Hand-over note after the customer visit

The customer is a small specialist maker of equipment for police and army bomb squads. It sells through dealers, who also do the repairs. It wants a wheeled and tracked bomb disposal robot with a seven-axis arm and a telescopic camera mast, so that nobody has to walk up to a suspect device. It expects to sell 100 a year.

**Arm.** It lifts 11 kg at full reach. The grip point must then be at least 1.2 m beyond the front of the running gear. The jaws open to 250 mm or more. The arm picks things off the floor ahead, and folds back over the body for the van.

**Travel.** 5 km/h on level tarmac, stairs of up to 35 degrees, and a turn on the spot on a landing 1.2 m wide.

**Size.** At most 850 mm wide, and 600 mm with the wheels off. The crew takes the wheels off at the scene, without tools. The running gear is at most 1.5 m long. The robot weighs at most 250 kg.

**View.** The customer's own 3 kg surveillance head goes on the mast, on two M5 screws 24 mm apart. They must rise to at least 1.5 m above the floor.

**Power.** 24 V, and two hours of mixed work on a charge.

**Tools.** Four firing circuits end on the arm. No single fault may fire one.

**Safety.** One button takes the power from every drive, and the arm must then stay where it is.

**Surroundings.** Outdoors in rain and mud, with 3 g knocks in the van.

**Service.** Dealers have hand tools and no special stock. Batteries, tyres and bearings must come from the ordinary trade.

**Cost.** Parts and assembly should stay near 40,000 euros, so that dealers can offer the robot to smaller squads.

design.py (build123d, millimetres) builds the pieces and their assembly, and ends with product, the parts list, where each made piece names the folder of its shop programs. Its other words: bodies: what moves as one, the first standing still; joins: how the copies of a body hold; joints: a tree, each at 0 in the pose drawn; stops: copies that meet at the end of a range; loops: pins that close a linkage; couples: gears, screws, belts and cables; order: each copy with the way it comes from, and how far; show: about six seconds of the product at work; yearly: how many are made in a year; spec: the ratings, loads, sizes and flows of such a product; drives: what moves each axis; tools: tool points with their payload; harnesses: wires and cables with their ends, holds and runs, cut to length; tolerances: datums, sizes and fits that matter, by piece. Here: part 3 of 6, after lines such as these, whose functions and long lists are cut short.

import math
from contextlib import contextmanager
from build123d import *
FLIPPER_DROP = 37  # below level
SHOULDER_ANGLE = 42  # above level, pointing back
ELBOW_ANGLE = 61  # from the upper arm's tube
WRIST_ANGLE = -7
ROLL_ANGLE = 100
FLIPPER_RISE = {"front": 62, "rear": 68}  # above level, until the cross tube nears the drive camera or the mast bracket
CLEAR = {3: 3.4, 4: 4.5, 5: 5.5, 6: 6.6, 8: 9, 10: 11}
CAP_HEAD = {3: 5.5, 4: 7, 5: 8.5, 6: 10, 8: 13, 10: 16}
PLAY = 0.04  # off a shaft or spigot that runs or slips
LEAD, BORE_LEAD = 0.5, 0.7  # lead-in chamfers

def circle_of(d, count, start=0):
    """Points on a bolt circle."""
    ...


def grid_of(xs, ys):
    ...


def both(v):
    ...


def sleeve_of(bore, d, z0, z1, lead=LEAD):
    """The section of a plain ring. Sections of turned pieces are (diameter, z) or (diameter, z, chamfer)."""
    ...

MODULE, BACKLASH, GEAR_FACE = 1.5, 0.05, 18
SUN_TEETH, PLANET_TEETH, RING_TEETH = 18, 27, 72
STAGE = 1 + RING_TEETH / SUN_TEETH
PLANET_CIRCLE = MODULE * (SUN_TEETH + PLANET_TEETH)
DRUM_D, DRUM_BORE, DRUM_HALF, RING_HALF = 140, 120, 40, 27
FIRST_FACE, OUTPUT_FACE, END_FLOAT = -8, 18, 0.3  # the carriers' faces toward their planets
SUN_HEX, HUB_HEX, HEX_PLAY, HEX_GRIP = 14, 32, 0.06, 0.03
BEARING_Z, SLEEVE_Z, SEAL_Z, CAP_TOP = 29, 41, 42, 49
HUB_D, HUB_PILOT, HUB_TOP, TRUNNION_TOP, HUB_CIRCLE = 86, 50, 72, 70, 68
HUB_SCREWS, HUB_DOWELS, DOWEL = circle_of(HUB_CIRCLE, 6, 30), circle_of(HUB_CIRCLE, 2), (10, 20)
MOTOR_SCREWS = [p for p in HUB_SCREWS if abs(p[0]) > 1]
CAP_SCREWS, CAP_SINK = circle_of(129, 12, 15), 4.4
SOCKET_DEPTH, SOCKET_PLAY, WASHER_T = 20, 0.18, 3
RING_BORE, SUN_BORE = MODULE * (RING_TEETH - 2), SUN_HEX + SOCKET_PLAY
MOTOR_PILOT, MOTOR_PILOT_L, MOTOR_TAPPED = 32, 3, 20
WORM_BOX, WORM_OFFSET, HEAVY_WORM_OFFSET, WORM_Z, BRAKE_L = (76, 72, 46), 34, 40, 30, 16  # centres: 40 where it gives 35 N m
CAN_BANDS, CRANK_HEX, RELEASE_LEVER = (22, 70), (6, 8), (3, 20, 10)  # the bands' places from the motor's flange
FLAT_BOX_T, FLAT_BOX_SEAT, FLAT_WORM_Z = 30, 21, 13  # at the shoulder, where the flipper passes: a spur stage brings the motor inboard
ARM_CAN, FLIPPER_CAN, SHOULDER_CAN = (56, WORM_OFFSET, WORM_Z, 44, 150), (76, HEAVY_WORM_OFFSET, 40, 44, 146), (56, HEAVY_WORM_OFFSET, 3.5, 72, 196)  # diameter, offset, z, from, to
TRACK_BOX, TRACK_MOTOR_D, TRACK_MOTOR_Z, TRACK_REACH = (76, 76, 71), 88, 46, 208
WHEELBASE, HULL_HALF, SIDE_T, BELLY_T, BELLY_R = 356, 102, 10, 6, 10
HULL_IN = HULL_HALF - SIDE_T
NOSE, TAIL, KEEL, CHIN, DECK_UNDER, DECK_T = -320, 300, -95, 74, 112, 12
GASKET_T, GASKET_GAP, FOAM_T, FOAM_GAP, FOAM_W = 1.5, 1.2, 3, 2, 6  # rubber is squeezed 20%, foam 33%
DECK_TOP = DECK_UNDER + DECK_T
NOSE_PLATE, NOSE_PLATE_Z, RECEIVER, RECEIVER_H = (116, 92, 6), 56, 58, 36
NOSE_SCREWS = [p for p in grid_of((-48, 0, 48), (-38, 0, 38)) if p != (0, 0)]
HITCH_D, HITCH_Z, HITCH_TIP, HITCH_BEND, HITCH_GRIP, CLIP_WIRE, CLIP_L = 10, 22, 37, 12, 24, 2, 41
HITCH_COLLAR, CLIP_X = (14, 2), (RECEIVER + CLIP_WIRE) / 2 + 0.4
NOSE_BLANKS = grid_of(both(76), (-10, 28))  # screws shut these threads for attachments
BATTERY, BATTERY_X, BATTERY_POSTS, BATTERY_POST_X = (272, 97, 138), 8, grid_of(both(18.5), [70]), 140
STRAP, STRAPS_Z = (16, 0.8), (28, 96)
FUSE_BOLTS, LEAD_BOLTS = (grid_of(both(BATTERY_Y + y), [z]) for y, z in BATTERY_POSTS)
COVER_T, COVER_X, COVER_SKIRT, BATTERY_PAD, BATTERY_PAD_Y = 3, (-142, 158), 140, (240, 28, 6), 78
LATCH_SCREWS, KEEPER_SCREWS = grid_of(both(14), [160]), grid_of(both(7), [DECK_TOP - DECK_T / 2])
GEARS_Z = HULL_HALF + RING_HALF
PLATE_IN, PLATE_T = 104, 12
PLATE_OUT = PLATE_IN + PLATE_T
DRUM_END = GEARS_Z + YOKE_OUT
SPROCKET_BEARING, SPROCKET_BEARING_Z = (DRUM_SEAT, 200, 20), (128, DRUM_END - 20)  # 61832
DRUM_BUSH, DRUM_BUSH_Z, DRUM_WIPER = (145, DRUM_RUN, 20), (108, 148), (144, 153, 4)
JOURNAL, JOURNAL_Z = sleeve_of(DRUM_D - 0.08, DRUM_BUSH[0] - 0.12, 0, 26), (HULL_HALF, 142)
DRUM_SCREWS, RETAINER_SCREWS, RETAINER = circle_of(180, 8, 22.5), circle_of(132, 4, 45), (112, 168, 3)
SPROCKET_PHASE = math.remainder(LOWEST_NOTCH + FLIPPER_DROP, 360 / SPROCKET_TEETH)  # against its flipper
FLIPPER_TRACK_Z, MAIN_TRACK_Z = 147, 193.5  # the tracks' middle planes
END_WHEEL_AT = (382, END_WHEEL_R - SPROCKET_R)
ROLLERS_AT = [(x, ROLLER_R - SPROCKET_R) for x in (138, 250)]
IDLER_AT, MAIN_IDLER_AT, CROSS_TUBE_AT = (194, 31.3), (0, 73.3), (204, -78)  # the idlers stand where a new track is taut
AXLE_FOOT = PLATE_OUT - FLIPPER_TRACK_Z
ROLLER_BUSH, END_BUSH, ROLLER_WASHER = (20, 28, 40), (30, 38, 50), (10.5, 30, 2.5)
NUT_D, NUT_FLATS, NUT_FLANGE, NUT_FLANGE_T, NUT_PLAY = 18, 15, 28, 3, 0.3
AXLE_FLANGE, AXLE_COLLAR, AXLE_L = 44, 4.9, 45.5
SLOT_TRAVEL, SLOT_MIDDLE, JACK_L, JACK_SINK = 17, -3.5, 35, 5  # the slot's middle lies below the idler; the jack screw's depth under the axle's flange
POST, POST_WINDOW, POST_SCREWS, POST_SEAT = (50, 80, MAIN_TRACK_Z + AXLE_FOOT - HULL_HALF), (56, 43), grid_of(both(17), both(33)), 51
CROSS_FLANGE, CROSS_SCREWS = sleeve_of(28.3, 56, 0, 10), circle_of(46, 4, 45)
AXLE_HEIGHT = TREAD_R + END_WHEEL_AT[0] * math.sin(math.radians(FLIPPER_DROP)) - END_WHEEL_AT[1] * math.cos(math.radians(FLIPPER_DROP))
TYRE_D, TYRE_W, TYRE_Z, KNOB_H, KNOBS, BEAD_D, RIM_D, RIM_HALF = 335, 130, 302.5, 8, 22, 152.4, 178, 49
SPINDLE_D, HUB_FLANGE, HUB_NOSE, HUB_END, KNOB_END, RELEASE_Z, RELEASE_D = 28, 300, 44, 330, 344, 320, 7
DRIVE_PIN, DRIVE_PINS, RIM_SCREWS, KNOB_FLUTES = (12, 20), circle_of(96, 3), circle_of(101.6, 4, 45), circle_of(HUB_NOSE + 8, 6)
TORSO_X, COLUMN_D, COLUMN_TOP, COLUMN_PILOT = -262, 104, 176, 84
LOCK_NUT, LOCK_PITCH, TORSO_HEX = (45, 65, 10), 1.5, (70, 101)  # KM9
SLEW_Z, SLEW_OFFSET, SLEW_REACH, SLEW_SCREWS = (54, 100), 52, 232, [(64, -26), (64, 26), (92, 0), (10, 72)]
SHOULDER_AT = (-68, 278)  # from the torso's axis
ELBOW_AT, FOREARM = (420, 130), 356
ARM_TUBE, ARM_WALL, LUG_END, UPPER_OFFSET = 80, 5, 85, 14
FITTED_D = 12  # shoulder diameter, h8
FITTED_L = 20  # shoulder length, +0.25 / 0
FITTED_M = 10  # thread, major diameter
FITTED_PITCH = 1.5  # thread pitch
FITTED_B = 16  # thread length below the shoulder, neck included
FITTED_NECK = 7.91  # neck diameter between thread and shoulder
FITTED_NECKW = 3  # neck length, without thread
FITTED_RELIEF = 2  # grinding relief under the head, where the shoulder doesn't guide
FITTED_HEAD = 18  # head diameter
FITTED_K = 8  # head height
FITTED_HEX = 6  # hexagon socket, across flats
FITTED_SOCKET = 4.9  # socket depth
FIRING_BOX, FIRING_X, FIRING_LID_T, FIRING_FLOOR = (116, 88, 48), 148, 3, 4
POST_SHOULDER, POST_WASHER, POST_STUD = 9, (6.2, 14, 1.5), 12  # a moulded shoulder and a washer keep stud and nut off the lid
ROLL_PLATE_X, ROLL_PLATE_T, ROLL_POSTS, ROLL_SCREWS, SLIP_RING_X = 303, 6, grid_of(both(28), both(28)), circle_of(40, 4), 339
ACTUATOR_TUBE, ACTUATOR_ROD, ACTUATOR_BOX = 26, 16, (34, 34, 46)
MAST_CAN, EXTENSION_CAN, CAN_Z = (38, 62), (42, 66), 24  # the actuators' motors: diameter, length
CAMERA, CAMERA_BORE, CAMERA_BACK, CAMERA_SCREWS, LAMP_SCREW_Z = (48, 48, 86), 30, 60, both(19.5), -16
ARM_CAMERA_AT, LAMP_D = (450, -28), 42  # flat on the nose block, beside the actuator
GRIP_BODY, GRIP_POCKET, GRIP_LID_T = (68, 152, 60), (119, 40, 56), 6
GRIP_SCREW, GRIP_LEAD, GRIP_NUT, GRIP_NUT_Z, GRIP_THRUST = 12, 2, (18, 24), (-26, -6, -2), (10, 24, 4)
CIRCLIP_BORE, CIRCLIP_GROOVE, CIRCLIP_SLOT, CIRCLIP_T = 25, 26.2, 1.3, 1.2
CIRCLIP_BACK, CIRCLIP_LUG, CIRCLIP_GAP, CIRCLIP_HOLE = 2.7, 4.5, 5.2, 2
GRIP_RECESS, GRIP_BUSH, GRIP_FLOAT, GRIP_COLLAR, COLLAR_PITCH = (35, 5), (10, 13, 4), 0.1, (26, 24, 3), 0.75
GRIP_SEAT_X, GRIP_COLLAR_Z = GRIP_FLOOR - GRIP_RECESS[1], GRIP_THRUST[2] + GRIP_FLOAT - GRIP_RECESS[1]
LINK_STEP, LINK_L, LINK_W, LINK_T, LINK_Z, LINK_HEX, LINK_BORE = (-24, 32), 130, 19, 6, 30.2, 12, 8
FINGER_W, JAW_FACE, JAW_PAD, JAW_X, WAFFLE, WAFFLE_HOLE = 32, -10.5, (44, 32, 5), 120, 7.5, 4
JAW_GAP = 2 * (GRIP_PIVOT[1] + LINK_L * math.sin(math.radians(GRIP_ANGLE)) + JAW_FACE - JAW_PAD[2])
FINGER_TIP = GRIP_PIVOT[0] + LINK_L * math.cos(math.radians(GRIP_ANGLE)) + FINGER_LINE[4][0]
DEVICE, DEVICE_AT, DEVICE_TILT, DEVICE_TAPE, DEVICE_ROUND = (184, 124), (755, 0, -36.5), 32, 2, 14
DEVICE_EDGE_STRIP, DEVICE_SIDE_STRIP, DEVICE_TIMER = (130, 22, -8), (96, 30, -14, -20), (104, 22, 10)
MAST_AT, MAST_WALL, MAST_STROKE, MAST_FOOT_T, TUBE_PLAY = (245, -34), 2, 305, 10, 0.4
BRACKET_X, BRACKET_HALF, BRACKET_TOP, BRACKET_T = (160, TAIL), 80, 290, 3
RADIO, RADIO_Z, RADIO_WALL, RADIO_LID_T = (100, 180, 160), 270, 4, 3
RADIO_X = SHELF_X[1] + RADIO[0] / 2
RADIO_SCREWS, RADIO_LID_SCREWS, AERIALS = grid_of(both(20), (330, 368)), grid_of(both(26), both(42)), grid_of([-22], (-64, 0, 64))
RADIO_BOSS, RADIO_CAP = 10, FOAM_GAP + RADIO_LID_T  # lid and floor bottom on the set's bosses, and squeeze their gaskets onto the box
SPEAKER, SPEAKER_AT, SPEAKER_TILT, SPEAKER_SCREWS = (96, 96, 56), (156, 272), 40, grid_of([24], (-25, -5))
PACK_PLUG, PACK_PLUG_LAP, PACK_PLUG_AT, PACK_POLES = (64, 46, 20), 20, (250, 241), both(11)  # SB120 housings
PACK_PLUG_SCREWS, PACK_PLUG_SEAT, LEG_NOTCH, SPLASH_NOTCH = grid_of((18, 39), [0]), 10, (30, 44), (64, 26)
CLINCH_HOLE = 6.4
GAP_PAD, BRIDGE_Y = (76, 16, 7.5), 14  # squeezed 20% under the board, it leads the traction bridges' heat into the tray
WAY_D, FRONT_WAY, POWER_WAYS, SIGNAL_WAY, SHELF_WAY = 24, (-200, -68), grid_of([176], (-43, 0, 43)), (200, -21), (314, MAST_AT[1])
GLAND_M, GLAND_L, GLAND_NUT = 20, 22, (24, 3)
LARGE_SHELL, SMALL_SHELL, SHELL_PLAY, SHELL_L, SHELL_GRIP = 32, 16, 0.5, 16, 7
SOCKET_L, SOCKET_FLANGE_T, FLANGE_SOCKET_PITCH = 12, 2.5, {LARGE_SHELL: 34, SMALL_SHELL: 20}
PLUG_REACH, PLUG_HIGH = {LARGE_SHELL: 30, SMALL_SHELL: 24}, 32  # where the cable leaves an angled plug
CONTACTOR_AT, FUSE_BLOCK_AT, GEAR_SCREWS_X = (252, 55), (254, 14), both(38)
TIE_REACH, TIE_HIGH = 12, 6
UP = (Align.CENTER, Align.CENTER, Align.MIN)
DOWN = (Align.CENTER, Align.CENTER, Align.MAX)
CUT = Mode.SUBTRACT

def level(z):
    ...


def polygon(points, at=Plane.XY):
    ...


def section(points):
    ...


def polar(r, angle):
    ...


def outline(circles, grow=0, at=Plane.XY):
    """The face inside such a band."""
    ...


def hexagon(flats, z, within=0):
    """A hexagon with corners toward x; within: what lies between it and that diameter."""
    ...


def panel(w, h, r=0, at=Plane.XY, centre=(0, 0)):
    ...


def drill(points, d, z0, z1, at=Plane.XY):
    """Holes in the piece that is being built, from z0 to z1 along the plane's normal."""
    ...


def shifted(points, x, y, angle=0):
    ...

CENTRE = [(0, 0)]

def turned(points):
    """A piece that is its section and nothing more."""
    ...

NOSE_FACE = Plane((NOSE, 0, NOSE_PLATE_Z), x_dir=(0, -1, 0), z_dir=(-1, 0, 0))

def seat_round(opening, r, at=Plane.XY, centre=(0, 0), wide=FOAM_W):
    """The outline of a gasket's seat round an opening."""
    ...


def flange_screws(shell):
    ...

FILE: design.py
def make_pin(d, length):
    return turned([(0, 0), (d, 0, d / 12), (d, length, d / 12), (0, length)])


def make_spring_pin(d, length):
    """As it sits, squeezed by its hole."""
    with BuildPart() as pin:
        add(make_pin(d, length))
        drill(CENTRE, 0.6 * d, 0, length)
        extrude(panel(d, d / 10, centre=(d / 2, 0)), length, mode=CUT)
    return pin.part


def make_inner_ring(bore, d, width):
    land, ridge = bore + 0.4 * (d - bore), bore + 0.75 * (d - bore)
    return turned([(bore, 0, LEAD), (land, 0), (land, 0.3 * width), (ridge, 0.3 * width), (ridge, 0.7 * width), (land, 0.7 * width), (land, width), (bore, width, LEAD)])


def make_outer_ring(bore, d, width):
    land, race, z0, z1 = bore + 0.6 * (d - bore), bore + 0.75 * (d - bore) + PLAY, 0.3 * width - PLAY / 2, 0.7 * width + PLAY / 2
    return turned([(d, 0, LEAD), (d, width, LEAD), (land, width), (land, z1), (race, z1), (race, z0), (land, z0), (land, 0)])


def make_lip_seal(bore, d, width):
    return turned([(bore + 1, width), (bore + 1, 3), (bore, 2), (bore + 2, 1), (bore + 4, 1), (bore + 4, width - 2), (d - 3, width - 2), (d - 3, 0), (d, 0), (d, width)])


def make_drum_wiper():
    """Its thin lip points outward, and is drawn as it stands when free."""
    bore, d, width = DRUM_WIPER
    return turned([(bore, 0), (bore + 2, 0), (d - 4, 2.5), (d - 3, 2.5), (d - 3, 0), (d, 0), (d, width), (d - 5, width), (bore, 1)])


def make_clinch_nut():
    return turned([(5, -0.9), (CLINCH_HOLE, -0.9), (CLINCH_HOLE, 0), (8.7, 0), (8.7, 2), (5, 2)])


def make_fitted_screw():
    down = (Align.CENTER, Align.CENTER, Align.MAX)
    with BuildPart() as screw:
        with Locations((0, 0, FITTED_L + FITTED_K)):
            Cylinder(FITTED_HEAD / 2, FITTED_K, align=down)
        chamfer(screw.edges().group_by(Axis.Z)[-1], 0.04 * FITTED_HEAD)
        with BuildSketch(Plane.XY.offset(FITTED_L + FITTED_K)):
            RegularPolygon(FITTED_HEX / 2, 6, major_radius=False)
        extrude(amount=-FITTED_SOCKET, mode=Mode.SUBTRACT)
        with Locations((0, 0, FITTED_L)):
            Cylinder(0.47 * FITTED_D, FITTED_RELIEF, align=down)
        with Locations((0, 0, FITTED_L - FITTED_RELIEF)):
            Cylinder(FITTED_D / 2, FITTED_L - FITTED_RELIEF, align=down)  # the ground shoulder
        chamfer(screw.edges().group_by(Axis.Z)[0], 0.03 * FITTED_D)
        Cylinder(FITTED_NECK / 2, FITTED_NECKW, align=down)
        with Locations((0, 0, -FITTED_NECKW)):
            Cylinder(FITTED_M / 2, FITTED_B - FITTED_NECKW, align=down)  # the thread, at its major diameter
        chamfer(screw.edges().group_by(Axis.Z)[0], 0.6 * FITTED_PITCH)
    return screw.part


def make_hull_vent():
    with BuildPart() as vent:
        extrude(hexagon(10, 0), 5)
        Cylinder(2, 4, align=DOWN)
    return vent.part


def make_panel_part(behind, before):
    """A socket or fuse holder with its cap on, for a 16 mm hole."""
    return turned([(0, -behind), (14, -behind), (14, -9), (16, -9), (16, 0), (21, 0), (21, 3), (18, 3), (18, before, 1), (0, before)])


def make_round_socket(shell, behind):
    """It goes through its panel from the back; jam nut and plug share its thread."""
    return turned([(0, -behind), (shell - 2, -behind, shell / 5), (shell - 2, -2.5), (shell + 5, -2.5), (shell + 5, 0), (shell, 0), (shell, SHELL_L, LEAD), (0, SHELL_L)])


def make_flange_socket(shell):
    """It goes into its wall from outside, on a square flange."""
    side = FLANGE_SOCKET_PITCH[shell] + 7
    with BuildPart() as socket:
        revolve(section([(0, -SOCKET_L), (shell - 2, -SOCKET_L, shell / 5), (shell - 2, 0), (shell, 0), (shell, SHELL_L, LEAD), (0, SHELL_L)]), Axis.Z)
        extrude(panel(side, side, 3.5), SOCKET_FLANGE_T)
        drill(flange_screws(shell), CLEAR[3], 0, SOCKET_FLANGE_T)
    return socket.part


def coupling_nut(shell):
    """The fluted nut of the plug that is being built."""
    mouth, back = SHELL_L - SHELL_GRIP, SHELL_L + 7
    revolve(section([(shell, mouth), (shell + 5, mouth, LEAD), (shell + 5, back, LEAD), (0, back), (0, SHELL_L), (shell, SHELL_L)]), Axis.Z)
    drill(circle_of(shell + 7, 12), 3.5, mouth, back)


def make_angled_plug(shell):
    """Its cable leaves toward +y."""
    with BuildPart() as plug:
        coupling_nut(shell)
        revolve(section([(0, SHELL_L + 1), (shell, SHELL_L + 1), (shell, PLUG_HIGH + 9, shell / 8), (0, PLUG_HIGH + 9)]), Axis.Z)
        with Locations(Plane.XZ.location * Pos(0, PLUG_HIGH)):
            Cylinder(shell / 8 + 4, PLUG_REACH[shell], align=DOWN)
    return plug.part


def make_cable_gland(bore):
    """z outward from the wall; its sealing insert is drawn as one with it"""
    with BuildPart() as gland:
        revolve(section([(0, -9), (GLAND_M, -9, LEAD), (GLAND_M, GLAND_L, 3), (0, GLAND_L)]), Axis.Z)
        for z, high in ((0, 4), (7, 10)):
            extrude(hexagon(GLAND_M + 2, z), high)
        drill(CENTRE, bore, -9, GLAND_L)
    return gland.part


def make_pack_connector():
    """Along x from the middle of the lap, where two like housings lie over each other."""
    (length, w, t), lap = PACK_PLUG, PACK_PLUG_LAP
    with BuildPart() as housing:
        extrude(panel(length, w, 2, centre=((length - lap) / 2, 0)), t)
        extrude(panel(lap, w, at=level(t / 2)), t, mode=CUT)
        drill(grid_of(range(26, 50, 5), both(w / 2 + 0.5)), 3, 0, t)  # finger grips
        drill(PACK_PLUG_SCREWS, CLEAR[5], 0, t)
        drill(PACK_PLUG_SCREWS, 9.5, PACK_PLUG_SEAT, t)
    return housing.part


def make_lock_nut():
    with BuildPart() as nut:
        revolve(section(sleeve_of(*LOCK_NUT[:2], 0, LOCK_NUT[2] - 1, 0)), Axis.Z)
        revolve(section(sleeve_of(LOCK_NUT[0], 56, 0, LOCK_NUT[2], 0)), Axis.Z)
        with PolarLocations(LOCK_NUT[1] / 2, 4):
            Box(5, 6, 30, mode=CUT)
    return nut.part


def make_standoff(m, length, stud):
    with BuildPart() as post:
        extrude(hexagon(CAP_HEAD[m] - 0.5, 0), length)
        Cylinder(m / 2, stud, align=DOWN)
        drill(CENTRE, m, length - min(2.4 * m, length - 0.8), length)
    return post.part


def make_shoulder_screw():
    with BuildPart() as screw:
        revolve(section([(0, -9), (6, -9, 0.6), (6, 0), (LINK_BORE - PLAY, 0), (LINK_BORE - PLAY, 6.4), (14, 6.4), (14, 9.4, 0.8), (0, 9.4)]), Axis.Z)
        extrude(hexagon(4, 9.4), -2.5, mode=CUT)
    return screw.part


def make_grommet(wall, hole=WAY_D, bore=WAY_D - 5, lip=1.5):
    return turned([(bore, -wall - 1.5, 0.8), (hole + 2 * lip, -wall - 1.5), (hole + 2 * lip, -wall), (hole, -wall), (hole, 0), (hole + 3, 0), (hole + 3, 1.5), (bore, 1.5, 0.8)])


def make_deck_gland(bores, d):
    with BuildPart() as gland:
        revolve(section([(0, -DECK_T), (WAY_D + 1, -DECK_T, 1), (WAY_D + 1, 0), (WAY_D + 3, 0), (WAY_D + 3, 1.5), (0, 1.5)]), Axis.Z)
        drill(bores, d, -DECK_T, 1.5)
    return gland.part


def make_tie_mount():
    """The bundle lies along x over the bridge."""
    with BuildPart() as mount:
        extrude(panel(12, 22, 2, centre=(0, TIE_REACH / 2 - 0.5)), 2)
        extrude(panel(12, 8, centre=(0, TIE_REACH)), TIE_HIGH)
        extrude(panel(6, 10, at=level(2), centre=(0, TIE_REACH)), 2, mode=CUT)
        drill(CENTRE, CLEAR[4], 0, 2)
    return mount.part


def make_adhesive_tie_mount():
    with BuildPart() as mount:
        extrude(panel(19, 19, 2), 2)
        extrude(panel(12, 8), TIE_HIGH)
        extrude(panel(6, 10, at=level(2)), 2, mode=CUT)
    return mount.part


def make_thermal_pad():
    with BuildPart() as pad:
        extrude(panel(*GAP_PAD[:2]), GAP_PAD[2])
    return pad.part


def make_tyre():
    r, half = TYRE_D / 2, TYRE_W / 2
    wall = [(BEAD_D / 2, RIM_HALF - 12), (BEAD_D / 2, RIM_HALF - 3), (RIM_D / 2 + 0.5, RIM_HALF - 3)]
    crown = [(r - KNOB_H - 5, 3), (r, 3), (r - 2, 31), (r - KNOB_H - 5, 31)]
    shoulder = [(r - KNOB_H - 6, 37), (r - 3, 37), (r - 7, 54), (r - 13, half - 2), (r - 28, half - 1), (r - 31, half - 9)]
    with BuildPart() as tyre:
        with BuildSketch(Plane.XZ):
            with BuildLine():
                for side in both(1):
                    Polyline(*((x, side * z) for x, z in wall))
                    ThreePointArc((wall[2][0], side * wall[2][1]), (122, side * (half - 1)), (r - KNOB_H - 5, side * 47))
                    ThreePointArc((wall[0][0], side * wall[0][1]), (122, side * (half - 14)), (r - KNOB_H - 11, side * 42))
                for sink, z in ((0, 47), (6, 42)):
                    ThreePointArc((r - KNOB_H - 5 - sink, -z), (r - KNOB_H - sink, 0), (r - KNOB_H - 5 - sink, z))
            make_face()
        revolve(axis=Axis.Z)
        pitch, knobs = 360 / KNOBS, []
        for side in both(1):
            for shape, start, arc in ((crown, 0, 0.58), (shoulder, 0.42, 0.28), (shoulder, 0.92, 0.28)):
                knob = revolve(polygon([(x, side * z) for x, z in shape], Plane.XZ), Axis.Z, arc * pitch, mode=Mode.PRIVATE)
                knobs += [knob.rotate(Axis.Z, pitch * (k + start + side / 4)) for k in range(KNOBS)]
        add(knobs)
    return tyre.part


def make_rim():
    with BuildPart() as rim:
        edge = [(BEAD_D, RIM_HALF - 3), (RIM_D, RIM_HALF - 3), (RIM_D, RIM_HALF + 3, 1.5), (RIM_D - 7, RIM_HALF + 3), (RIM_D - 12, RIM_HALF), (BEAD_D - 5, RIM_HALF, 3), (BEAD_D - 5, 8)]
        disc = HUB_FLANGE - TYRE_Z
        revolve(section(edge + [(BEAD_D - 18, disc + 4), (HUB_NOSE + 0.5, disc + 4), (HUB_NOSE + 0.5, disc), (BEAD_D - 18, disc)] + [(p[0], -p[1], *p[2:]) for p in edge[::-1]]), Axis.Z)
        drill(RIM_SCREWS, CLEAR[8], disc, disc + 4)
        with Locations(Pos(-BEAD_D / 2 + 3, 0, 18) * Rot(0, 65, 0)):  # valve
            Cylinder(4, 26, align=UP)
            Sphere(2.9)
    return rim.part


def make_release_pin():
    """Along z, its shoulder on the hub's nose."""
    return turned([(0, -14), (RELEASE_D, -14, 1), (RELEASE_D, -8), (10, -8), (10, 0), (15, 0), (15, 3), (19, 4), (26, 36, 3), (0, 36)])


def make_hitch_pin():
    """Along x; its bent grip hangs toward -y."""
    bend = RECEIVER / 2 + HITCH_COLLAR[1] + 1
    with BuildPart() as pin:
        with BuildLine() as path:
            FilletPolyline((-HITCH_TIP, 0), (bend + HITCH_BEND, 0), (bend + HITCH_BEND, -HITCH_BEND - HITCH_GRIP), radius=HITCH_BEND)
        with BuildSketch(Plane.YZ.offset(-HITCH_TIP)):
            Circle(HITCH_D / 2)
        sweep(path=path.line)
        chamfer(pin.faces().filter_by(GeomType.PLANE).edges(), 1)
        with Locations(Plane.YZ.offset(RECEIVER / 2)):
            Cylinder(HITCH_COLLAR[0] / 2, HITCH_COLLAR[1], align=UP)
        drill([(-CLIP_X, 0)], CLIP_WIRE + 0.5, *both(HITCH_D), Plane.XZ)
    return pin.part


def make_hitch_clip():
    """DIN 11024. The pin runs along z; the straight leg lies in its cross hole, and the other is bowed round it."""
    grip, loop, bend, y = (HITCH_D + CLIP_WIRE) / 2 + 0.05, 2.4 * CLIP_WIRE, 2 * CLIP_WIRE, 3.2 * CLIP_WIRE
    x = math.sqrt((grip + bend) ** 2 - y ** 2)
    back = -x - math.sqrt((bend + loop) ** 2 - (y - loop) ** 2)
    f, g, tip = loop / (loop + bend), grip / (grip + bend), CLIP_L + back - loop - CLIP_WIRE / 2
    with BuildPart() as clip:
        with BuildLine() as path:
            last = Line((tip, 0), (back, 0))
            for end in ((back - f * (x + back), loop + f * (y - loop)), (-g * x, g * y), (g * x, g * y), Vector(x, y) + polar(bend, math.radians(-40))):
                last = TangentArc(last @ 1, end, tangent=last % 1)
        with BuildSketch(Plane.YZ.offset(tip)):
            Circle(CLIP_WIRE / 2)
        sweep(path=path.line)
    return clip.part


def motor_face():
    """The pilot and the seat of the hollow output, in the case that is being built."""
    revolve(section([(0, -MOTOR_PILOT_L), (MOTOR_PILOT - PLAY, -MOTOR_PILOT_L, LEAD), (MOTOR_PILOT - PLAY, 0), (0, 0)]), Axis.Z)
    drill(CENTRE, 24, -MOTOR_PILOT_L, 26)


def worm_case(hand, t, neck, worm_z, can):
    """Its face on z = 0, the motor toward +x."""
    (w, h, _), (motor_d, offset, motor_z, flange, reach) = WORM_BOX, can
    with BuildPart() as case:
        extrude(panel(w, h, 9), t)
        with Locations(Plane.YZ.location * Pos(hand * offset, worm_z, 2 - w / 2)):
            Cylinder(neck / 2, flange + w / 2, align=UP)
        with Locations(Plane.YZ.location * Pos(hand * offset, motor_z)):
            for d, start, end in ((motor_d + 2, flange, flange + 10), (motor_d, flange + 10, reach - BRAKE_L), (motor_d - 10, reach - BRAKE_L, reach)):  # flange, motor, brake
                with Locations((0, 0, start)):
                    Cylinder(d / 2, end - start, align=UP)
            with Locations(*((0, 0, flange + x) for x in CAN_BANDS)):
                Cylinder(motor_d / 2 + 0.8, 5)
            with Locations(*((x, y, reach) for x, y in circle_of(motor_d - 20, 4, 45))):  # the brake cover's screws
                Cylinder(CAP_HEAD[3] / 2, 2, align=UP)
        with BuildSketch(Plane.YZ.offset(2 - w / 2)):  # the plug over the worm's bearing
            with Locations((hand * offset, worm_z)):
                RegularPolygon(6.5, 6, major_radius=False)
        extrude(amount=-6)
        with Locations(Plane.YZ.location * Pos(-hand * 18, t / 2 + 1, w / 2)):  # socket
            Cylinder(7, 10)
        motor_face()
    return case.part


def make_worm_gearmotor():
    t = WORM_BOX[2]
    with BuildPart() as case:
        add(worm_case(1, t, 30, WORM_Z, ARM_CAN))
        drill(MOTOR_SCREWS, CLEAR[8], 0, t)
        with Locations((0, 0, t)):
            Cylinder(18, 4, align=UP)
        extrude(hexagon(13, t + 4), 5)
    return case.part


def make_flipper_gearmotor():
    with BuildPart() as case:
        add(worm_case(1, WORM_BOX[2], 30, WORM_Z, FLIPPER_CAN))
        drill(MOTOR_SCREWS, 8, 0, MOTOR_TAPPED)
    return case.part


def make_shoulder_gearmotor():
    """Without power, the arm is cranked off the battery cover by a hexagon key in the motor's shaft, while the sprung lever lifts the brake"""
    motor_d, offset, motor_z, _, reach = SHOULDER_CAN
    with BuildPart() as case:
        add(worm_case(-1, FLAT_BOX_T, 24, FLAT_WORM_Z, SHOULDER_CAN))
        drill(MOTOR_SCREWS, CLEAR[8], 0, FLAT_BOX_T)
        drill(MOTOR_SCREWS, 14, FLAT_BOX_SEAT, FLAT_BOX_T)
        extrude(hexagon(13, FLAT_BOX_T, 36), -3, mode=CUT)
        with BuildSketch(Plane.YZ.offset(reach)):
            with Locations((-offset, motor_z)):
                RegularPolygon(CRANK_HEX[0] / 2, 6, major_radius=False)
        extrude(amount=-CRANK_HEX[1], mode=CUT)
        with Locations((reach - BRAKE_L / 2, -offset - motor_d / 2 - 3, motor_z)):
            Box(*RELEASE_LEVER)
    return case.part


def make_track_gearmotor():
    w, h, t = TRACK_BOX
    with BuildPart() as case:
        extrude(panel(w, h, 6), t)
        with Locations(Plane.YZ.location * Pos(0, TRACK_MOTOR_Z)):
            for d, start, end in ((48, 36, 44), (TRACK_MOTOR_D, 42, TRACK_REACH - 32), (76, TRACK_REACH - 32, TRACK_REACH)):  # neck, motor, brake
                with Locations((0, 0, start)):
                    Cylinder(d / 2, end - start, align=UP)
        motor_face()
        drill(MOTOR_SCREWS, 8, 0, MOTOR_TAPPED)
    return case.part


def make_hollow_output():
    with BuildPart() as output:
        revolve(section([(0, 0.5), (23.9, 0.5), (23.9, 25.9), (0, 25.9)]), Axis.Z)
        extrude(hexagon(SUN_BORE, 0), SOCKET_DEPTH, mode=CUT)
    return output.part


def make_torso_gearmotor():
    low, high = SLEW_Z
    with BuildPart() as case:
        extrude(outline([(0, 0, 49), (64, -26, 10), (92, 0, 10), (48, SLEW_OFFSET + 20, 4), (10, 72, 10), (-36, SLEW_OFFSET + 14, 10)], at=level(low)), high - low, dir=(0, 0, 1))
        with Locations(*((x, y, high) for x, y in SLEW_SCREWS)):
            Cylinder(9, DECK_UNDER - high, align=UP)
        with Locations(Plane.YZ.location * Pos(SLEW_OFFSET, (low + high) / 2, 40)):
            Cylinder(26, SLEW_REACH - 40, align=UP)
        drill(CENTRE, 56, low + 6, high)
        drill(CENTRE, 30, low, high)
        drill(SLEW_SCREWS, 8, DECK_UNDER - 18, DECK_UNDER)
    return case.part


def make_torso_output():
    with BuildPart() as output:
        with Locations((0, 0, SLEW_Z[0] + 6.1)):
            Cylinder(27.95, SLEW_Z[1] - SLEW_Z[0] - 6.1, align=UP)
        extrude(hexagon(HUB_HEX + HEX_PLAY, SLEW_Z[0]), SLEW_Z[1] - SLEW_Z[0], mode=CUT)
    return output.part


def make_planetary_gearmotor(d, length, shaft, screws, m):
    """Its face on z = 0, its body below."""
    with BuildPart() as case:
        revolve(section([(0, -length), (d - 2, -length, 1), (d - 2, -0.45 * length), (d, -0.45 * length), (d, 0, LEAD), (shaft, 0), (shaft, -10), (0, -10)]), Axis.Z)
        drill(screws, m, -2 * m, 0)
    return case.part


def make_motor_shaft(d, length, flat=0, pin=0):
    with BuildPart() as shaft:
        revolve(section([(0, -9.9), (d - 0.02, -9.9), (d - 0.02, length, LEAD), (0, length)]), Axis.Z)
        if flat:
            extrude(panel(2 * flat, d, at=level(3), centre=(d / 2, 0)), length, mode=CUT)
        if pin:
            drill([(0, pin)], 4, *both(d), Plane.YZ)
    return shaft.part


def make_lead_screw():
    """Along z from the gripper's floor, with a D-bore for the motor's shaft, a fine thread for the rear collar, and the front collar."""
    back, end, start = -8.5, GRIP_POCKET[2], GRIP_COLLAR_Z + GRIP_COLLAR[2]
    collar = end - GRIP_THRUST[2] - GRIP_FLOAT
    with BuildPart() as screw:
        revolve(section([(0, back), (10 - PLAY, back, LEAD), (10 - PLAY, GRIP_COLLAR_Z), (10, GRIP_COLLAR_Z), (10, start), (GRIP_SCREW, start), (GRIP_SCREW, collar - 3),
                         (22, collar - 3), (22, collar), (10 - PLAY, collar), (10 - PLAY, end + 4, LEAD), (0, end + 4)]), Axis.Z)
        with BuildSketch(level(back)):
            Circle(3)
            with Locations((3.52, 0)):
                Rectangle(2, 6, mode=CUT)
        extrude(amount=22, mode=CUT)
        drill(CENTRE, 6, back, back + 3)
    return screw.part


def make_lead_screw_collar():
    """Screwed on once the nut is in its rack."""
    d, flats, t = GRIP_COLLAR
    with BuildPart() as collar:
        with BuildSketch():
            Circle(d / 2)
            Rectangle(flats, d, mode=Mode.INTERSECT)
        extrude(amount=t)
        drill(CENTRE, 10, 0, t)
    return collar.part


def make_lead_screw_nut():
    (d, flange), (back, seat, front), bore = GRIP_NUT, GRIP_NUT_Z, GRIP_SCREW + 0.1
    return turned([(bore, back), (d + 0.04, back, LEAD), (d + 0.04, seat), (flange, seat), (flange, front), (bore, front)])


def make_circlip():
    """As it sits in its groove; it thins toward its lugs, which lie at -y."""
    outer = CIRCLIP_GROOVE / 2
    reach, across = outer - CIRCLIP_LUG + CIRCLIP_HOLE, CIRCLIP_GAP / 2 + CIRCLIP_HOLE
    angle = math.asin(across / reach)
    with BuildPart() as ring:
        with BuildSketch() as flat:
            Circle(outer + CIRCLIP_BACK)
            with Locations((0, -0.2 * CIRCLIP_BACK)):
                Circle(outer - 0.8 * CIRCLIP_BACK, mode=CUT)
            with Locations(Rot(0, 0, math.degrees(angle)) * Pos(-CIRCLIP_GAP / 4, -outer)):
                Rectangle(2 * CIRCLIP_HOLE + CIRCLIP_GAP / 2, 2 * CIRCLIP_LUG)
            mirror(about=Plane.YZ)
            Circle(outer, mode=Mode.INTERSECT)
            Rectangle(CIRCLIP_GAP, 2 * outer, align=(Align.CENTER, Align.MAX), mode=CUT)
            fillet(flat.vertices(), 0.2 * CIRCLIP_BACK)
        extrude(amount=CIRCLIP_T)
        drill(grid_of(both(across), [-reach * math.cos(angle)]), CIRCLIP_HOLE, 0, CIRCLIP_T)
    return ring.part


def make_slip_ring_stator():
    with BuildPart() as stator:
        revolve(section(sleeve_of(34, 52, 0, 28)), Axis.Z)
        with BuildSketch():  # tabs
            with PolarLocations(34, 4, 45):
                Rectangle(20, 10)
        extrude(amount=2)
        drill(ROLL_POSTS, 6, 0, 2)
    return stator.part


def make_actuator(length, can):
    """Along z from its foot; the motor lies toward +x."""
    with BuildPart() as case:
        extrude(panel(*ACTUATOR_BOX[:2], 4), ACTUATOR_BOX[2])
        Cylinder(ACTUATOR_TUBE / 2, length - 8, align=UP)
        with Locations(Plane.YZ.location * Pos(0, CAN_Z, ACTUATOR_BOX[0] / 2 - 4)):
            Cylinder(can[0] / 2, can[1], align=UP)
        drill(CENTRE, 6, 0, 16)
        drill(CENTRE, ACTUATOR_ROD + 0.1, 24, length)
    return case.part


def make_actuator_rod(length):
    return turned([(0, 24), (ACTUATOR_ROD, 24), (ACTUATOR_ROD, length, LEAD), (6, length), (6, length - 16), (0, length - 16)])


def make_camera():
    front = CAMERA[2] - CAMERA_BACK - 1
    return turned([(0, -CAMERA_BACK - 2), (10, -CAMERA_BACK - 2), (10, 4 - CAMERA_BACK), (CAMERA_BORE - 0.1, 4 - CAMERA_BACK, 1), (CAMERA_BORE - 0.1, front, 1), (22, front), (16, front - 4), (0, front - 2)])


def make_lamp():
    """Along z; it lies on a saddle at x = 0."""
    with BuildPart() as lamp:
        with Locations((LAMP_D / 2 + 1, 0, 12)):
            Cylinder(LAMP_D / 2, 72)
        chamfer(lamp.edges().filter_by(GeomType.CIRCLE), 2)
        with Locations((3, 0, 0)):
            Box(6, 16, 30)
        drill(shifted(circle_of(19, 3), LAMP_D / 2 + 1, 0), 14, 45, 48)
        drill(CENTRE, CLEAR[5], 0, LAMP_D + 1, Plane.YZ)
        drill(CENTRE, 10, 33, LAMP_D + 1, Plane.YZ)
    return lamp.part


def make_microphone():
    """It looks toward -x from its screw."""
    with BuildPart() as microphone:
        extrude(panel(26, 24, 3, centre=(-5, 0)), 3)
        extrude(panel(4, 24, centre=(-16, 0)), 42)
        with Locations(Plane.YZ.location * Pos(0, 30, -44)):
            Cylinder(8, 36, align=UP)
        drill(CENTRE, CLEAR[4], 0, 3)
    return microphone.part


def make_windscreen():
    with BuildPart() as ball:
        with Locations(Plane.YZ.location * Pos(0, 30, -36)):
            Sphere(26, arc_size2=43)
        drill([(0, 30)], 15.6, -44, -10, Plane.YZ)
    return ball.part


def make_speaker():
    """z outward from the bracket's leg."""
    w, h, t = SPEAKER
    with BuildPart() as speaker:
        extrude(panel(w, h, 8, level(25).rotated((0, 0, SPEAKER_TILT))), t)
        chamfer(speaker.faces().sort_by(Axis.Z)[-1].edges(), 5)
        with BuildSketch(level(23 + t).rotated((0, 0, SPEAKER_TILT))):
            with GridLocations(0, 9, 1, 7):
                SlotOverall(64, 4)
        extrude(amount=2, mode=CUT)
        extrude(panel(20, 36, 4, centre=tuple(sum(v) / 2 for v in zip(*SPEAKER_SCREWS))), 25)
        drill(SPEAKER_SCREWS, 5, 0, 12)
    return speaker.part


def make_radio():
    w, _, h = RADIO
    feet, wall = shifted(RADIO_SCREWS, 0, -RADIO_Z), Plane.YZ.offset(RADIO_WALL - w / 2)
    with BuildPart() as radio:
        extrude(panel(72, 160, 6), h)
        with Locations(*((x, y, h) for x, y in AERIALS)):
            Cylinder(8, RADIO_CAP + 10, align=UP)
        with Locations(AERIALS[1]):
            Cylinder(8, RADIO_CAP + 6, align=DOWN)
        with Locations(*((x, y, h / 2) for x, y in RADIO_LID_SCREWS)):
            Cylinder(RADIO_BOSS / 2, h + 2 * FOAM_GAP)
        with Locations(*(wall.location * Pos(y, z) for y, z in feet)):
            Cylinder(6, 12, align=UP)
        drill(feet, 4, 0, 12, wall)
        for z in (-FOAM_GAP, h + FOAM_GAP - 12):
            drill(RADIO_LID_SCREWS, 5, z, z + 12)
    return radio.part


def make_aerial(length, d):
    return turned([(16, 0), (22, 0), (22, 22), (d + 4, 34), (d + 3, 70), (d, 76), (d, length, 1), (0, length), (0, 11), (16, 11)])


def make_latch():
    """On the cover's side, z outward; its claw reaches under the keeper."""
    y = LATCH_SCREWS[0][1]
    with BuildPart() as latch:
        extrude(panel(38, 12, 3, centre=(0, y)), 2)
        extrude(polygon([(y + 22, 0), (y + 22, 5), (y + 4, 13), (DECK_TOP - 1, 13), (DECK_TOP - 1, 6), (DECK_TOP + 2, 6), (DECK_TOP + 2, 10.5),
                         (COVER_SKIRT + 2, 10.5), (COVER_SKIRT + 2, 0)], Plane.YZ), 9, both=True)
        drill(LATCH_SCREWS, CLEAR[3], 0, 2)
    return latch.part


def make_latch_keeper():
    with BuildPart() as keeper:
        extrude(panel(24, 17, 2, centre=(0, DECK_UNDER + 8.5)), 2)
        extrude(panel(18, 3, centre=(0, DECK_TOP + 3.5)), 10)
        drill(KEEPER_SCREWS, CLEAR[4], 0, 2)
    return keeper.part

def make_battery():
    length, w, h = BATTERY
    with BuildPart() as battery:
        extrude(panel(length - 2, w - 2, 5), h)
        extrude(panel(length, w, 5, level(h - 24)), 20)
        extrude(panel(length, w, 5), 20)
        with Locations(*(Plane.YZ.location * Pos(y, z, BATTERY_POST_X) for y, z in BATTERY_POSTS)):
            Cylinder(7, 6, align=DOWN)
        drill(BATTERY_POSTS, 6, BATTERY_POST_X - 12, BATTERY_POST_X, Plane.YZ)
    return battery.part


def make_battery_strap():
    (length, w, _), (wide, t) = BATTERY, STRAP
    inside = (length - 2, 2 * w - 2)
    with BuildPart() as strap:
        extrude(seat_round(inside, 5, wide=t), wide)
        extrude(panel(*inside, 5), wide, mode=CUT)
    return strap.part


def make_main_fuse():
    """It is the link between the two batteries."""
    with BuildPart() as fuse:
        extrude(panel(78, 16, 2, centre=(0, FUSE_BOLTS[0][1])), 2)
        extrude(panel(29, 19, 2, centre=(0, FUSE_BOLTS[0][1])), 10)
        drill(FUSE_BOLTS, CLEAR[6], 0, 2)
    return fuse.part


def make_terminal_boot():
    """z outward from the post's face. It slides over lug and screw toward +x, until its fork snaps round the post."""
    with BuildPart() as boot:
        extrude(panel(28, 23, 2, level(-3), (1.5, 0)), 14)
        extrude(panel(40, 19, 1, level(-0.5), (9.5, 0)), 9.5, mode=CUT)
        extrude(panel(20, 13, centre=(10, 0)), -3, mode=CUT)
        drill(CENTRE, 14, -3, 0)
    return boot.part


def make_contactor():
    with BuildPart() as contactor:
        extrude(panel(88, 16, 6), 3)
        extrude(panel(62, 42, 8), 56)
        drill(grid_of(GEAR_SCREWS_X, [0]), CLEAR[4], 0, 3)
    return contactor.part


def make_fuse_block():
    with BuildPart() as block:
        extrude(panel(88, 16, 6), 3)
        extrude(panel(64, 36, 3), 70)
        extrude(panel(40, 30, 4, level(70)), 10)  # the lid over the fuses
        drill(grid_of(GEAR_SCREWS_X, [0]), CLEAR[4], 0, 3)
    return block.part


def make_stop_button():
    return turned([(0, -40), (20, -40), (20, -16), (22, -16), (22, 0), (30, 0), (30, 10), (22, 12), (22, 17), (40, 17), (40, 28, 5), (0, 28)])


def make_key_switch():
    with BuildPart() as switch:
        revolve(section([(0, -40), (20, -40), (20, -16), (22, -16), (22, 0), (29, 0), (29, 10, 2), (0, 10)]), Axis.Z)
        extrude(panel(20, 22, 5, Plane.XZ, (0, 20)), 1.2, both=True)
    return switch.part


def make_arming_key_switch():
    with BuildPart() as switch:
        add(make_panel_part(20, 6))
        extrude(panel(16, 20, 5, Plane.XZ, (0, 15)), 1, both=True)
    return switch.part


def make_nut(m, flats, high):
    with BuildPart() as nut:
        extrude(hexagon(flats, 0), high)
        drill(CENTRE, m, 0, high)
    return nut.part


def make_binding_post():
    return turned([(0, -POST_STUD), (6, -POST_STUD), (6, 0.3 - FIRING_LID_T), (POST_SHOULDER, 0.3 - FIRING_LID_T), (POST_SHOULDER, 0),
                   (13, 0), (13, 4), (9, 4), (9, 7), (12, 7), (11, 20, 1), (0, 20)])


def make_device_blocks():
    length, w = DEVICE
    with BuildPart() as blocks:
        Box(length - 2 * DEVICE_TAPE, JAW_GAP - 2 * DEVICE_TAPE, w - 2 * DEVICE_TAPE)
        fillet(blocks.edges(), DEVICE_ROUND - DEVICE_TAPE)
    return blocks.part


def make_training_device():
    """Black tape round the blocks; it leaves a strip bare on each side."""
    (length, w), blocks = DEVICE, make_device_blocks()
    with BuildPart() as tape:
        Box(length, JAW_GAP, w)
        fillet(tape.edges(), DEVICE_ROUND)
        add(blocks, mode=CUT)
        extrude(panel(*DEVICE_EDGE_STRIP[:2], 6, centre=(DEVICE_EDGE_STRIP[2], 0)), w, both=True, mode=CUT)
        extrude(panel(*DEVICE_SIDE_STRIP[:2], 6, Plane.XZ, DEVICE_SIDE_STRIP[2:]), JAW_GAP, both=True, mode=CUT)
    return tape.part


def make_device_timer():
    (w, t, aside), tilt = DEVICE_TIMER, math.radians(DEVICE_TILT)
    foot = (FINGER_TIP - DEVICE_AT[0]) * math.cos(tilt) + (FINGER_W / 2 + DEVICE_AT[2]) * math.sin(tilt)
    with BuildPart() as timer:
        extrude(panel(t, w, 4, Plane.YZ.offset(foot), ((JAW_GAP + t) / 2, aside)), DEVICE[0] / 2 - foot)
        fillet(timer.edges().sort_by(Axis.X)[-8:], 3)
    return timer.part


# ================================================================ Places, bodies and the order of assembly
PLACES, BODIES, JOINS, JOINTS, COUPLES, LOOPS, DRIVES, ORDER = {}, {"hull": []}, [], [], [], [], [], []
BENCHES, TIES = [ORDER], {}
X, Y, Z = Vector(1, 0, 0), Vector(0, 1, 0), Vector(0, 0, 1)
SIDE, ALONG, FLIP = Plane.XZ.location, Plane.YZ.location, Rot(180, 0, 0)


def lift(z):
    return Pos(0, 0, z)


def turn(angle):
    return Rot(0, 0, angle)


def point(frame, *xyz):
    return [round(v, 4) for v in (frame * Pos(*(xyz or (0, 0, 0)))).position]


def direction(frame, way):
    return [round(v, 6) for v in (frame * Pos(Vector(way).normalized())).position - frame.position]


def moves(frame, *ways):
    return [[way.length * v for v in direction(frame, way)] for way in ways]


def copy_of(piece, body, place):
    PLACES.setdefault(piece, []).append(place)
    name = f"{piece}-{len(PLACES[piece])}"
    BODIES.setdefault(body, []).append(name)
    return name


def put(piece, body, *places, way=Z, travel=100, **words):
    """One step of the order. The copies come from way, in the first one's coordinates."""
    names = [copy_of(piece, body, place) for place in places]
    BENCHES[-1].append({"put": names, **(words or {"from": direction(places[0], way), "travel": travel})})
    return names if len(names) > 1 else names[0]


def put_unit(fixed, moving, on, moves, place, way=Z, travel=100, angle=0, **words):
    """The two parts of a bought unit."""
    names = [copy_of(fixed, on, place), copy_of(moving, moves, place * turn(angle))]
    BENCHES[-1].append({"put": names, **(words or {"from": direction(place, way), "travel": travel})})
    return names


def put_bearing(name, outer, inner, place, **words):
    return put_unit(f"{name} outer ring", f"{name} inner ring", outer, inner, place, **words)


def latest(piece, back=0):
    return f"{piece}-{len(PLACES[piece]) - back}"


def seat_bearings(name, housing, shaft):
    """The last two bearings of that name are pressed in and on."""
    for ring, host in (("outer", housing), ("inner", shaft)):
        join("press", latest(host), *(latest(f"{name} {ring} ring", back) for back in (0, 1)))


def screws(kind, m, length, body, frame, points, z, flip=False, then=()):
    """Their heads bear at z; flip: from below; then: the further ways from which they are brought."""
    places = [frame * Pos(x, y, z) * Rot(180 * flip, 0, 0) for x, y in points]
    way_in = {"path": moves(places[0], Z * (length + 2)) + moves(frame, *then)} if then else {"travel": length + 12}
    return put(f"{kind} screw M{m}x{length}", body, *places, **way_in)


@contextmanager
def group(name, frame, way=Z, travel=150, **words):
    """What is built aside, and then put on as one."""
    BENCHES.append([])
    yield
    steps = BENCHES.pop()
    BENCHES[-1] += [{"group": name, "steps": steps}, {"put": ["@" + name], **(words or {"from": direction(frame, way), "travel": travel})}]


def join(kind, host, *others):
    JOINS.extend([other, host, kind] for other in others)


def joint(name, on, moves, frame, kind="hinge", way=Z, **words):
    JOINTS.append({"name": name, "type": kind, "on": on, "moves": moves, "at": point(frame), "axis": direction(frame, way), **words})


def mesh(follows, drive, ratio, *between, **words):
    COUPLES.append({"follows": follows, "drive": drive, "ratio": ratio, "between": list(between), **words})


def drive(name, by, rated, peak, speed, **words):
    DRIVES.append({"joint": name, "by": by, "rated": rated, "peak": peak, "speed": speed, **words})


HULL = lift(AXLE_HEIGHT)
LEFT, RIGHT = HULL * SIDE, HULL * turn(180) * SIDE
TORSO = HULL * Pos(TORSO_X, 0)
SHOULDER = TORSO * SIDE * Pos(*SHOULDER_AT)
UPPER_ARM = SHOULDER * turn(SHOULDER_ANGLE)
ELBOW = UPPER_ARM * Pos(*ELBOW_AT)
FORE_ARM = ELBOW * turn(ELBOW_ANGLE)
WRIST = FORE_ARM * Pos(FOREARM, 0)
LAST_LINK = WRIST * turn(WRIST_ANGLE)
GRIPPER = LAST_LINK * Rot(ROLL_ANGLE, 0, 0)
MAST = HULL * Pos(*MAST_AT)
FIRING = FORE_ARM * Pos(FIRING_X, 0, ARM_TUBE / 2)
RADIO_FRAME = HULL * Pos(RADIO_X, 0, RADIO_Z)
PACK_SOCKET = LEFT * Pos(*PACK_PLUG_AT, -BRACKET_HALF) * FLIP


def lag_of(angle):
    """How far a ring's teeth stand off those of a carrier that it is turned against by that angle."""
    return math.remainder(angle, 360 / RING_TEETH)


def sun_turn(lag, stages):
    return lag * (1 - STAGE ** stages)


def planet_stage(name, piece, body, frame, face, lag, pin=None):
    """A carrier with its three planets: the carrier's copy, and each planet's joint and copy."""
    carrier, planets = put(piece, body, frame), []
    for k in range(3):
        seat, planet = frame * turn(120 * k) * Pos(PLANET_CIRCLE / 2, 0, face), f"{name} planet {k + 1}"
        with group(planet, seat, -Z, 60):
            gear = put("Planet gear", planet, seat * lift(-GEAR_FACE - END_FLOAT) * turn(lag * RING_TEETH / PLANET_TEETH))
            join("press", gear, put("Planet bush", planet, seat * lift(-15.5)))
            if pin:
                join("press", carrier, put(pin, body, seat, way=-Z))
        joint(planet, body, planet, seat * lift(-8))
        planets.append((planet, gear))
    return carrier, planets


def end_cap(name, frame, case, shaft):
    """On the hull its bearing takes the thrust both ways; in the arm a second cap faces it."""
    with group(name, frame):
        cap = put("End cap", case, frame)
        join("press", cap, put_bearing("Joint bearing", case, shaft, frame * lift(BEARING_Z))[0])
        if case == "hull":
            put("Retaining ring", case, frame * lift(SLEEVE_Z), in_place="wound")
        join("press", cap, put("Joint seal", case, frame * lift(SEAL_Z)))
        join("glue", cap, put("Cap gasket", case, frame * lift(DRUM_HALF), way=-Z))  # gasket cement keeps it on the cap
    screws("Cap", 4, 12, case, frame, CAP_SCREWS, CAP_TOP - CAP_SINK)


def gear_set(name, case, bore, shaft, hub, stages=2, ring_turns=False, input_shaft=None):
    """Fills a bore with one or two planetary stages. case and shaft are the bodies of the ring and of the output carrier."""
    ring_ratio, sun_ratio = RING_TEETH / PLANET_TEETH * (1 if ring_turns else -1), -PLANET_TEETH / SUN_TEETH
    first, motor = f"{name} first carrier", f"{name} input"
    lag = lag_of((hub.inverse() * bore).orientation.Z)
    fast, middle = hub * turn(sun_turn(lag, stages)), hub * turn(sun_turn(lag, 1))
    with group(f"{name} ring", bore):
        ring = put("Ring gear", case, bore)
        for angle in (0, 180):
            join("glue", ring, put("Ring key", case, bore * turn(angle), way=X))  # retaining compound keeps it in its seat while the ring goes in
    if input_shaft:
        put(input_shaft, motor, fast, travel=130)
    if stages == 1:
        put("Sun spacer", motor, hub)
    sun = put("Sun gear", motor, fast * lift((OUTPUT_FACE, FIRST_FACE)[stages - 1] - GEAR_FACE - 0.6))
    meshes = []
    if stages == 2:
        with group(first, hub):
            meshes.append((planet_stage(f"{name} first", "First carrier", first, middle, FIRST_FACE, lag * STAGE, "Planet pin")[1], motor, sun, STAGE))
        sun = put("Sun gear", first, middle * lift(OUTPUT_FACE - GEAR_FACE - 0.6))
        join("glue", latest("First carrier"), sun)  # retaining compound takes up the hexagon's play
        joint(first, shaft, first, hub * lift(OUTPUT_FACE + 5))
    with group(f"{name} output carrier", hub):
        carrier, planets = planet_stage(f"{name} output", "Output carrier", shaft, hub, OUTPUT_FACE, lag)
        join("press", carrier, put("Pilot bush", shaft, hub * lift(OUTPUT_FACE), way=-Z))
    meshes.append((planets, (motor, first)[stages - 1], sun, 1))
    for planets, sun_joint, sun, speed in meshes:
        for planet, gear in planets:
            mesh(planet, name, ring_ratio * speed, gear, ring)
        mesh(sun_joint, planets[0][0], sun_ratio, sun, planets[0][1])
    joint(motor, (shaft, first)[stages - 1], motor, hub * lift(-RING_HALF))
    end_cap(f"{name} cap", bore, case, shaft)
    join("glue", carrier, put("Seal sleeve", shaft, hub))  # retaining compound, which seals its bore
    return sun_turn(lag, stages)


def hub_screw(body, frame):
    put("Hub washer", body, frame * lift(HUB_TOP))
    screws("Button", 10, 20, body, frame, CENTRE, HUB_TOP + WASHER_T)


def output_hub(body, frame, carrier):
    with group(f"hub of {carrier}".lower(), frame, travel=100):
        hub = put("Output hub", body, frame)
        join("press", hub, *put("Dowel pin", body, *(frame * Pos(x, y, HUB_TOP - DOWEL[1]) for x, y in HUB_DOWELS), way=-Z))
    join("press", carrier, hub)
    screws("Cap", 8, 20, body, frame, HUB_SCREWS, HUB_TOP)
    hub_screw(body, frame)


def tie_mount(name, body, frame, at, angle, z=0):
    TIES[name] = put("Tie mount", body, frame * Pos(*at, z) * turn(angle), travel=30)
    screws("Button", 4, 6, body, frame, [at], z + 2)


def stuck_mount(name, host, body, place, way=Z * 10):
    TIES[name] = put("Adhesive tie mount", body, place, way=way, travel=way.length)
    join("glue", host, TIES[name])


def build_hull():
    belly = put("Hull belly", "hull", HULL)
    for side, piece in ((LEFT, "Hull side"), (RIGHT, "Mirrored hull side")):
        plate = put(piece, "hull", side * lift(HULL_IN))
        join("weld", plate, belly, *put("Axle boss", "hull", *(side * Pos(x, 0, GEARS_Z) for x in both(WHEELBASE / 2))))  # TIG, rim down on a flat table
    for k, place in enumerate(PLACES["Axle boss"]):
        for z in JOURNAL_Z:
            join("press", f"Axle boss-{k + 1}", put("Journal sleeve", "hull", place * lift(z - GEARS_Z)))
    nose = HULL * NOSE_FACE.location
    put("Nose plate", "hull", nose)
    screws("Button", 5, 12, "hull", nose, NOSE_SCREWS, NOSE_PLATE[2])
    screws("Button", 5, 10, "hull", nose, NOSE_BLANKS, 0)
    pin = put("Hitch pin", "hitch pin", nose * lift(HITCH_Z), way=X)
    join("snap", pin, put("Hitch clip", "hitch pin", nose * Plane((-CLIP_X, 0, HITCH_Z), -Y, -X).location, way=-X, travel=30))
    joint("hitch pin", "hull", "hitch pin", nose * lift(HITCH_Z) * ALONG, slack=True)


def track_wheel(name, piece, bush, axle, on, frame, collar=0, **way_in):
    """An end wheel, roller or idler on its stub axle; frame lies in the track's middle plane."""
    with group(name, frame, **way_in):
        wheel = put(piece, name, frame)
        join("press", wheel, put(bush, name, frame * lift(AXLE_FOOT + collar + END_FLOAT), way=-Z))
        put(axle, on, frame * lift(AXLE_FOOT), way=-Z if collar else Z)
    joint(name, on, name, frame)
    return wheel


def small_wheel(name, piece, on, frame, **way_in):
    """A roller or idler, screwed to its T-nut."""
    wheel = track_wheel(name, piece, "Roller bush", "Roller axle", on, frame, AXLE_COLLAR, **way_in)
    put("Roller washer", on, frame * lift(AXLE_FOOT + AXLE_L))
    screws("Button", 10, 60, on, frame, CENTRE, AXLE_FOOT + AXLE_L + ROLLER_WASHER[2])
    return wheel


def fit_idler(name, on, frame):
    """It comes down onto the slack track, and drops over the nose of its T-nut."""
    return small_wheel(name, "Idler", on, frame, path=moves(frame, Z * 2.2, Y * 120))


def jack_screw(body, frame):
    """It presses an idler's T-nut toward -y; frame is the idler's."""
    line = frame * lift(AXLE_FOOT - JACK_SINK) * SIDE * FLIP
    screws("Set", 5, JACK_L, body, line, CENTRE, NUT_D / 2 + JACK_L)
    put("Jack nut", body, line * lift(SLOT_MIDDLE + POST[1] / 2), travel=20)


def lay_track(piece, body, place):
    """Endless: it goes on and off while its idler is out. It then has 66 (main) or 83 (flipper) of slack, of which its lugs take 56 at most to pass the rims."""
    with group(f"{piece} {len(PLACES.get(piece, ())) + 1}".lower(), place, in_place="wound"):
        cords = put(f"{piece} cords", body, place)
        join("overmould", cords, put(piece, body, place, in_place="poured"))
    return latest(piece)


def on_track(track, drive, sprocket, name, wheel, **words):
    """The track turns a wheel that it runs on."""
    COUPLES.append({"follows": name, "drive": drive, "between": [wheel, sprocket], "belt": track, **words})


def flipper_frame(side, end):
    return side * Pos(end * WHEELBASE / 2, 0) * turn(-FLIPPER_DROP if end > 0 else 180 + FLIPPER_DROP)


def wheel_frame(side, end):
    return flipper_frame(side, end) * turn(end * SPROCKET_PHASE)


def build_flipper(corner, body, side, end, drive):
    frame, axle, wheel = flipper_frame(side, end), side * Pos(end * WHEELBASE / 2, 0), f"{corner} wheel"

    def at(p):
        return p[0], end * p[1]

    with group(f"{corner} flipper", frame):
        put("Flipper plate" if end > 0 else "Mirrored flipper plate", body, frame)
        drum = put("Flipper drum", body, frame)
        for piece, z in (("Drum bush", DRUM_BUSH_Z[1]), ("Drum bush", DRUM_BUSH_Z[0]), ("Drum wiper", PLATE_IN)):
            join("press", drum, put(piece, body, frame * lift(z), way=-Z))
        screws("Countersunk", 6, 20, body, frame, DRUM_SCREWS, PLATE_IN, True)
        with group(f"{corner} sprocket", frame):  # the rings that turn are pressed in on the bench; those that stand slide onto the drum
            sprocket = put("Double sprocket", wheel, wheel_frame(side, end))
            for z, way in zip(SPROCKET_BEARING_Z, (-Z, Z)):
                outer, inner = put_bearing("Sprocket bearing", wheel, body, axle * lift(z), way=way)
                join("press", sprocket, outer)
                join("glue", drum, inner)  # retaining compound
        put("Bearing retainer", body, frame * lift(DRUM_END))
        screws("Button", 5, 12, body, frame, RETAINER_SCREWS, DRUM_END + RETAINER[2])
        middle = frame * lift(FLIPPER_TRACK_Z)
        wheels = {"end wheel": track_wheel(f"{corner} end wheel", "End wheel", "End wheel bush", "End axle", body, middle * Pos(*at(END_WHEEL_AT)))}
        hub_screw(body, frame * Pos(*at(END_WHEEL_AT), PLATE_IN + HUB_TOP) * FLIP)
        put("Axle nut", body, *(frame * Pos(*at(p), PLATE_OUT) for p in ROLLERS_AT + [IDLER_AT]), way=-Z)
        for k, p in enumerate(ROLLERS_AT, 1):
            wheels[f"roller {k}"] = small_wheel(f"{corner} roller {k}", "Roller", body, middle * Pos(*at(p)))
        idler = middle * Pos(*at(IDLER_AT)) * turn(180 * (end < 0))
        track = lay_track("Flipper track", body, middle * Rot(180 * (end < 0), 0, 0))
        on_track(track, drive, sprocket, f"{corner} idler", fit_idler(f"{corner} idler", body, idler), crossed=True)  # on the back of the track
        jack_screw(body, idler)
    for name, copy in wheels.items():
        on_track(track, drive, sprocket, f"{corner} {name}", copy)


SIDES = (("left", LEFT, "front", "rear"), ("right", RIGHT, "rear", "front"))  # the end with the flipper drive comes first
HULL_SIDES = {"left": "Hull side-1", "right": "Mirrored hull side-1"}


def hull_drive(name, piece, frame, up, angle, *ratings):
    drive(name, put_unit(piece, f"{piece} output", "hull", f"{name} input", frame, angle=angle, path=moves(frame, Z * (MOTOR_PILOT_L + 1), up * 200)), *ratings, brake=True)
    screws("Countersunk", 8, 25, "hull", frame, MOTOR_SCREWS, -SIDE_T, True)


def build_running_gear():
    wheel_drop = FLIPPER_DROP - SPROCKET_PHASE
    for hand, side, _, _ in SIDES:
        frame = side * Pos(WHEELBASE / 2, 0, HULL_IN) * turn(180) * FLIP
        hull_drive(f"{hand} track", "Track gearmotor", frame, Y, wheel_drop - sun_turn(lag_of(wheel_drop), 1), 110, 160, 530)
    for hand, side, near, _ in SIDES:
        frame = side * Pos(-WHEELBASE / 2, 0, HULL_IN) * FLIP
        hull_drive(f"{near} flippers", "Flipper gearmotor", frame, -Y, -FLIPPER_DROP - sun_turn(lag_of(-FLIPPER_DROP), 2), 700, 900, 9.6)
    for hand, side, near, far in SIDES:
        flippers, driven, track_drive = f"{near} flippers", f"{hand} {far} wheel", f"{hand} track"
        bores = [side * Pos(x, 0, GEARS_Z) for x in both(WHEELBASE / 2)]
        hubs = [flipper_frame(side, -1) * lift(GEARS_Z), wheel_frame(side, 1) * lift(GEARS_Z)]
        joint(flippers, "hull", flippers, bores[0], range=[-FLIPPER_DROP - FLIPPER_RISE[near], 90 - FLIPPER_DROP])
        joint(track_drive, "hull", driven, bores[1])
        joint(f"{hand} {near} wheel", flippers, f"{hand} {near} wheel", bores[0])
        join("press", HULL_SIDES[hand], *put("Thrust ring", "hull", *(bore * lift(-RING_HALF) for bore in bores)))
        gear_set(flippers, "hull", bores[0], flippers, hubs[0], input_shaft="Flipper input shaft")
        gear_set(track_drive, "hull", bores[1], driven, hubs[1], 1, input_shaft="Track input shaft")
        for where, end, wheel in ((near, -1, f"{hand} {near} wheel"), (far, 1, track_drive)):
            build_flipper(f"{hand} {where}", f"{where} flippers", side, end, wheel)
        output_hub(flippers, hubs[0], latest("Output carrier", 1))
        put("Track hub", driven, hubs[1])
        hub_screw(driven, hubs[1])
    for body, side in (("rear flippers", LEFT), ("front flippers", RIGHT)):
        frame = flipper_frame(side, 1) * Pos(*CROSS_TUBE_AT)
        with group(f"{body} cross tube", frame, X + Y, 300):
            cross = put("Cross tube", body, frame)
            for end in (frame, frame * FLIP):
                join("weld", cross, put("Cross tube flange", body, end * lift(PLATE_IN - 10)))  # TIG on both faces, in a jig
        for end in (frame, frame * FLIP):
            for at in sorted(CROSS_SCREWS):
                screws("Cap", 6, 20, body, end, [at], PLATE_IN - 10, True, then=[Y * at[1] / 4, X * 330])
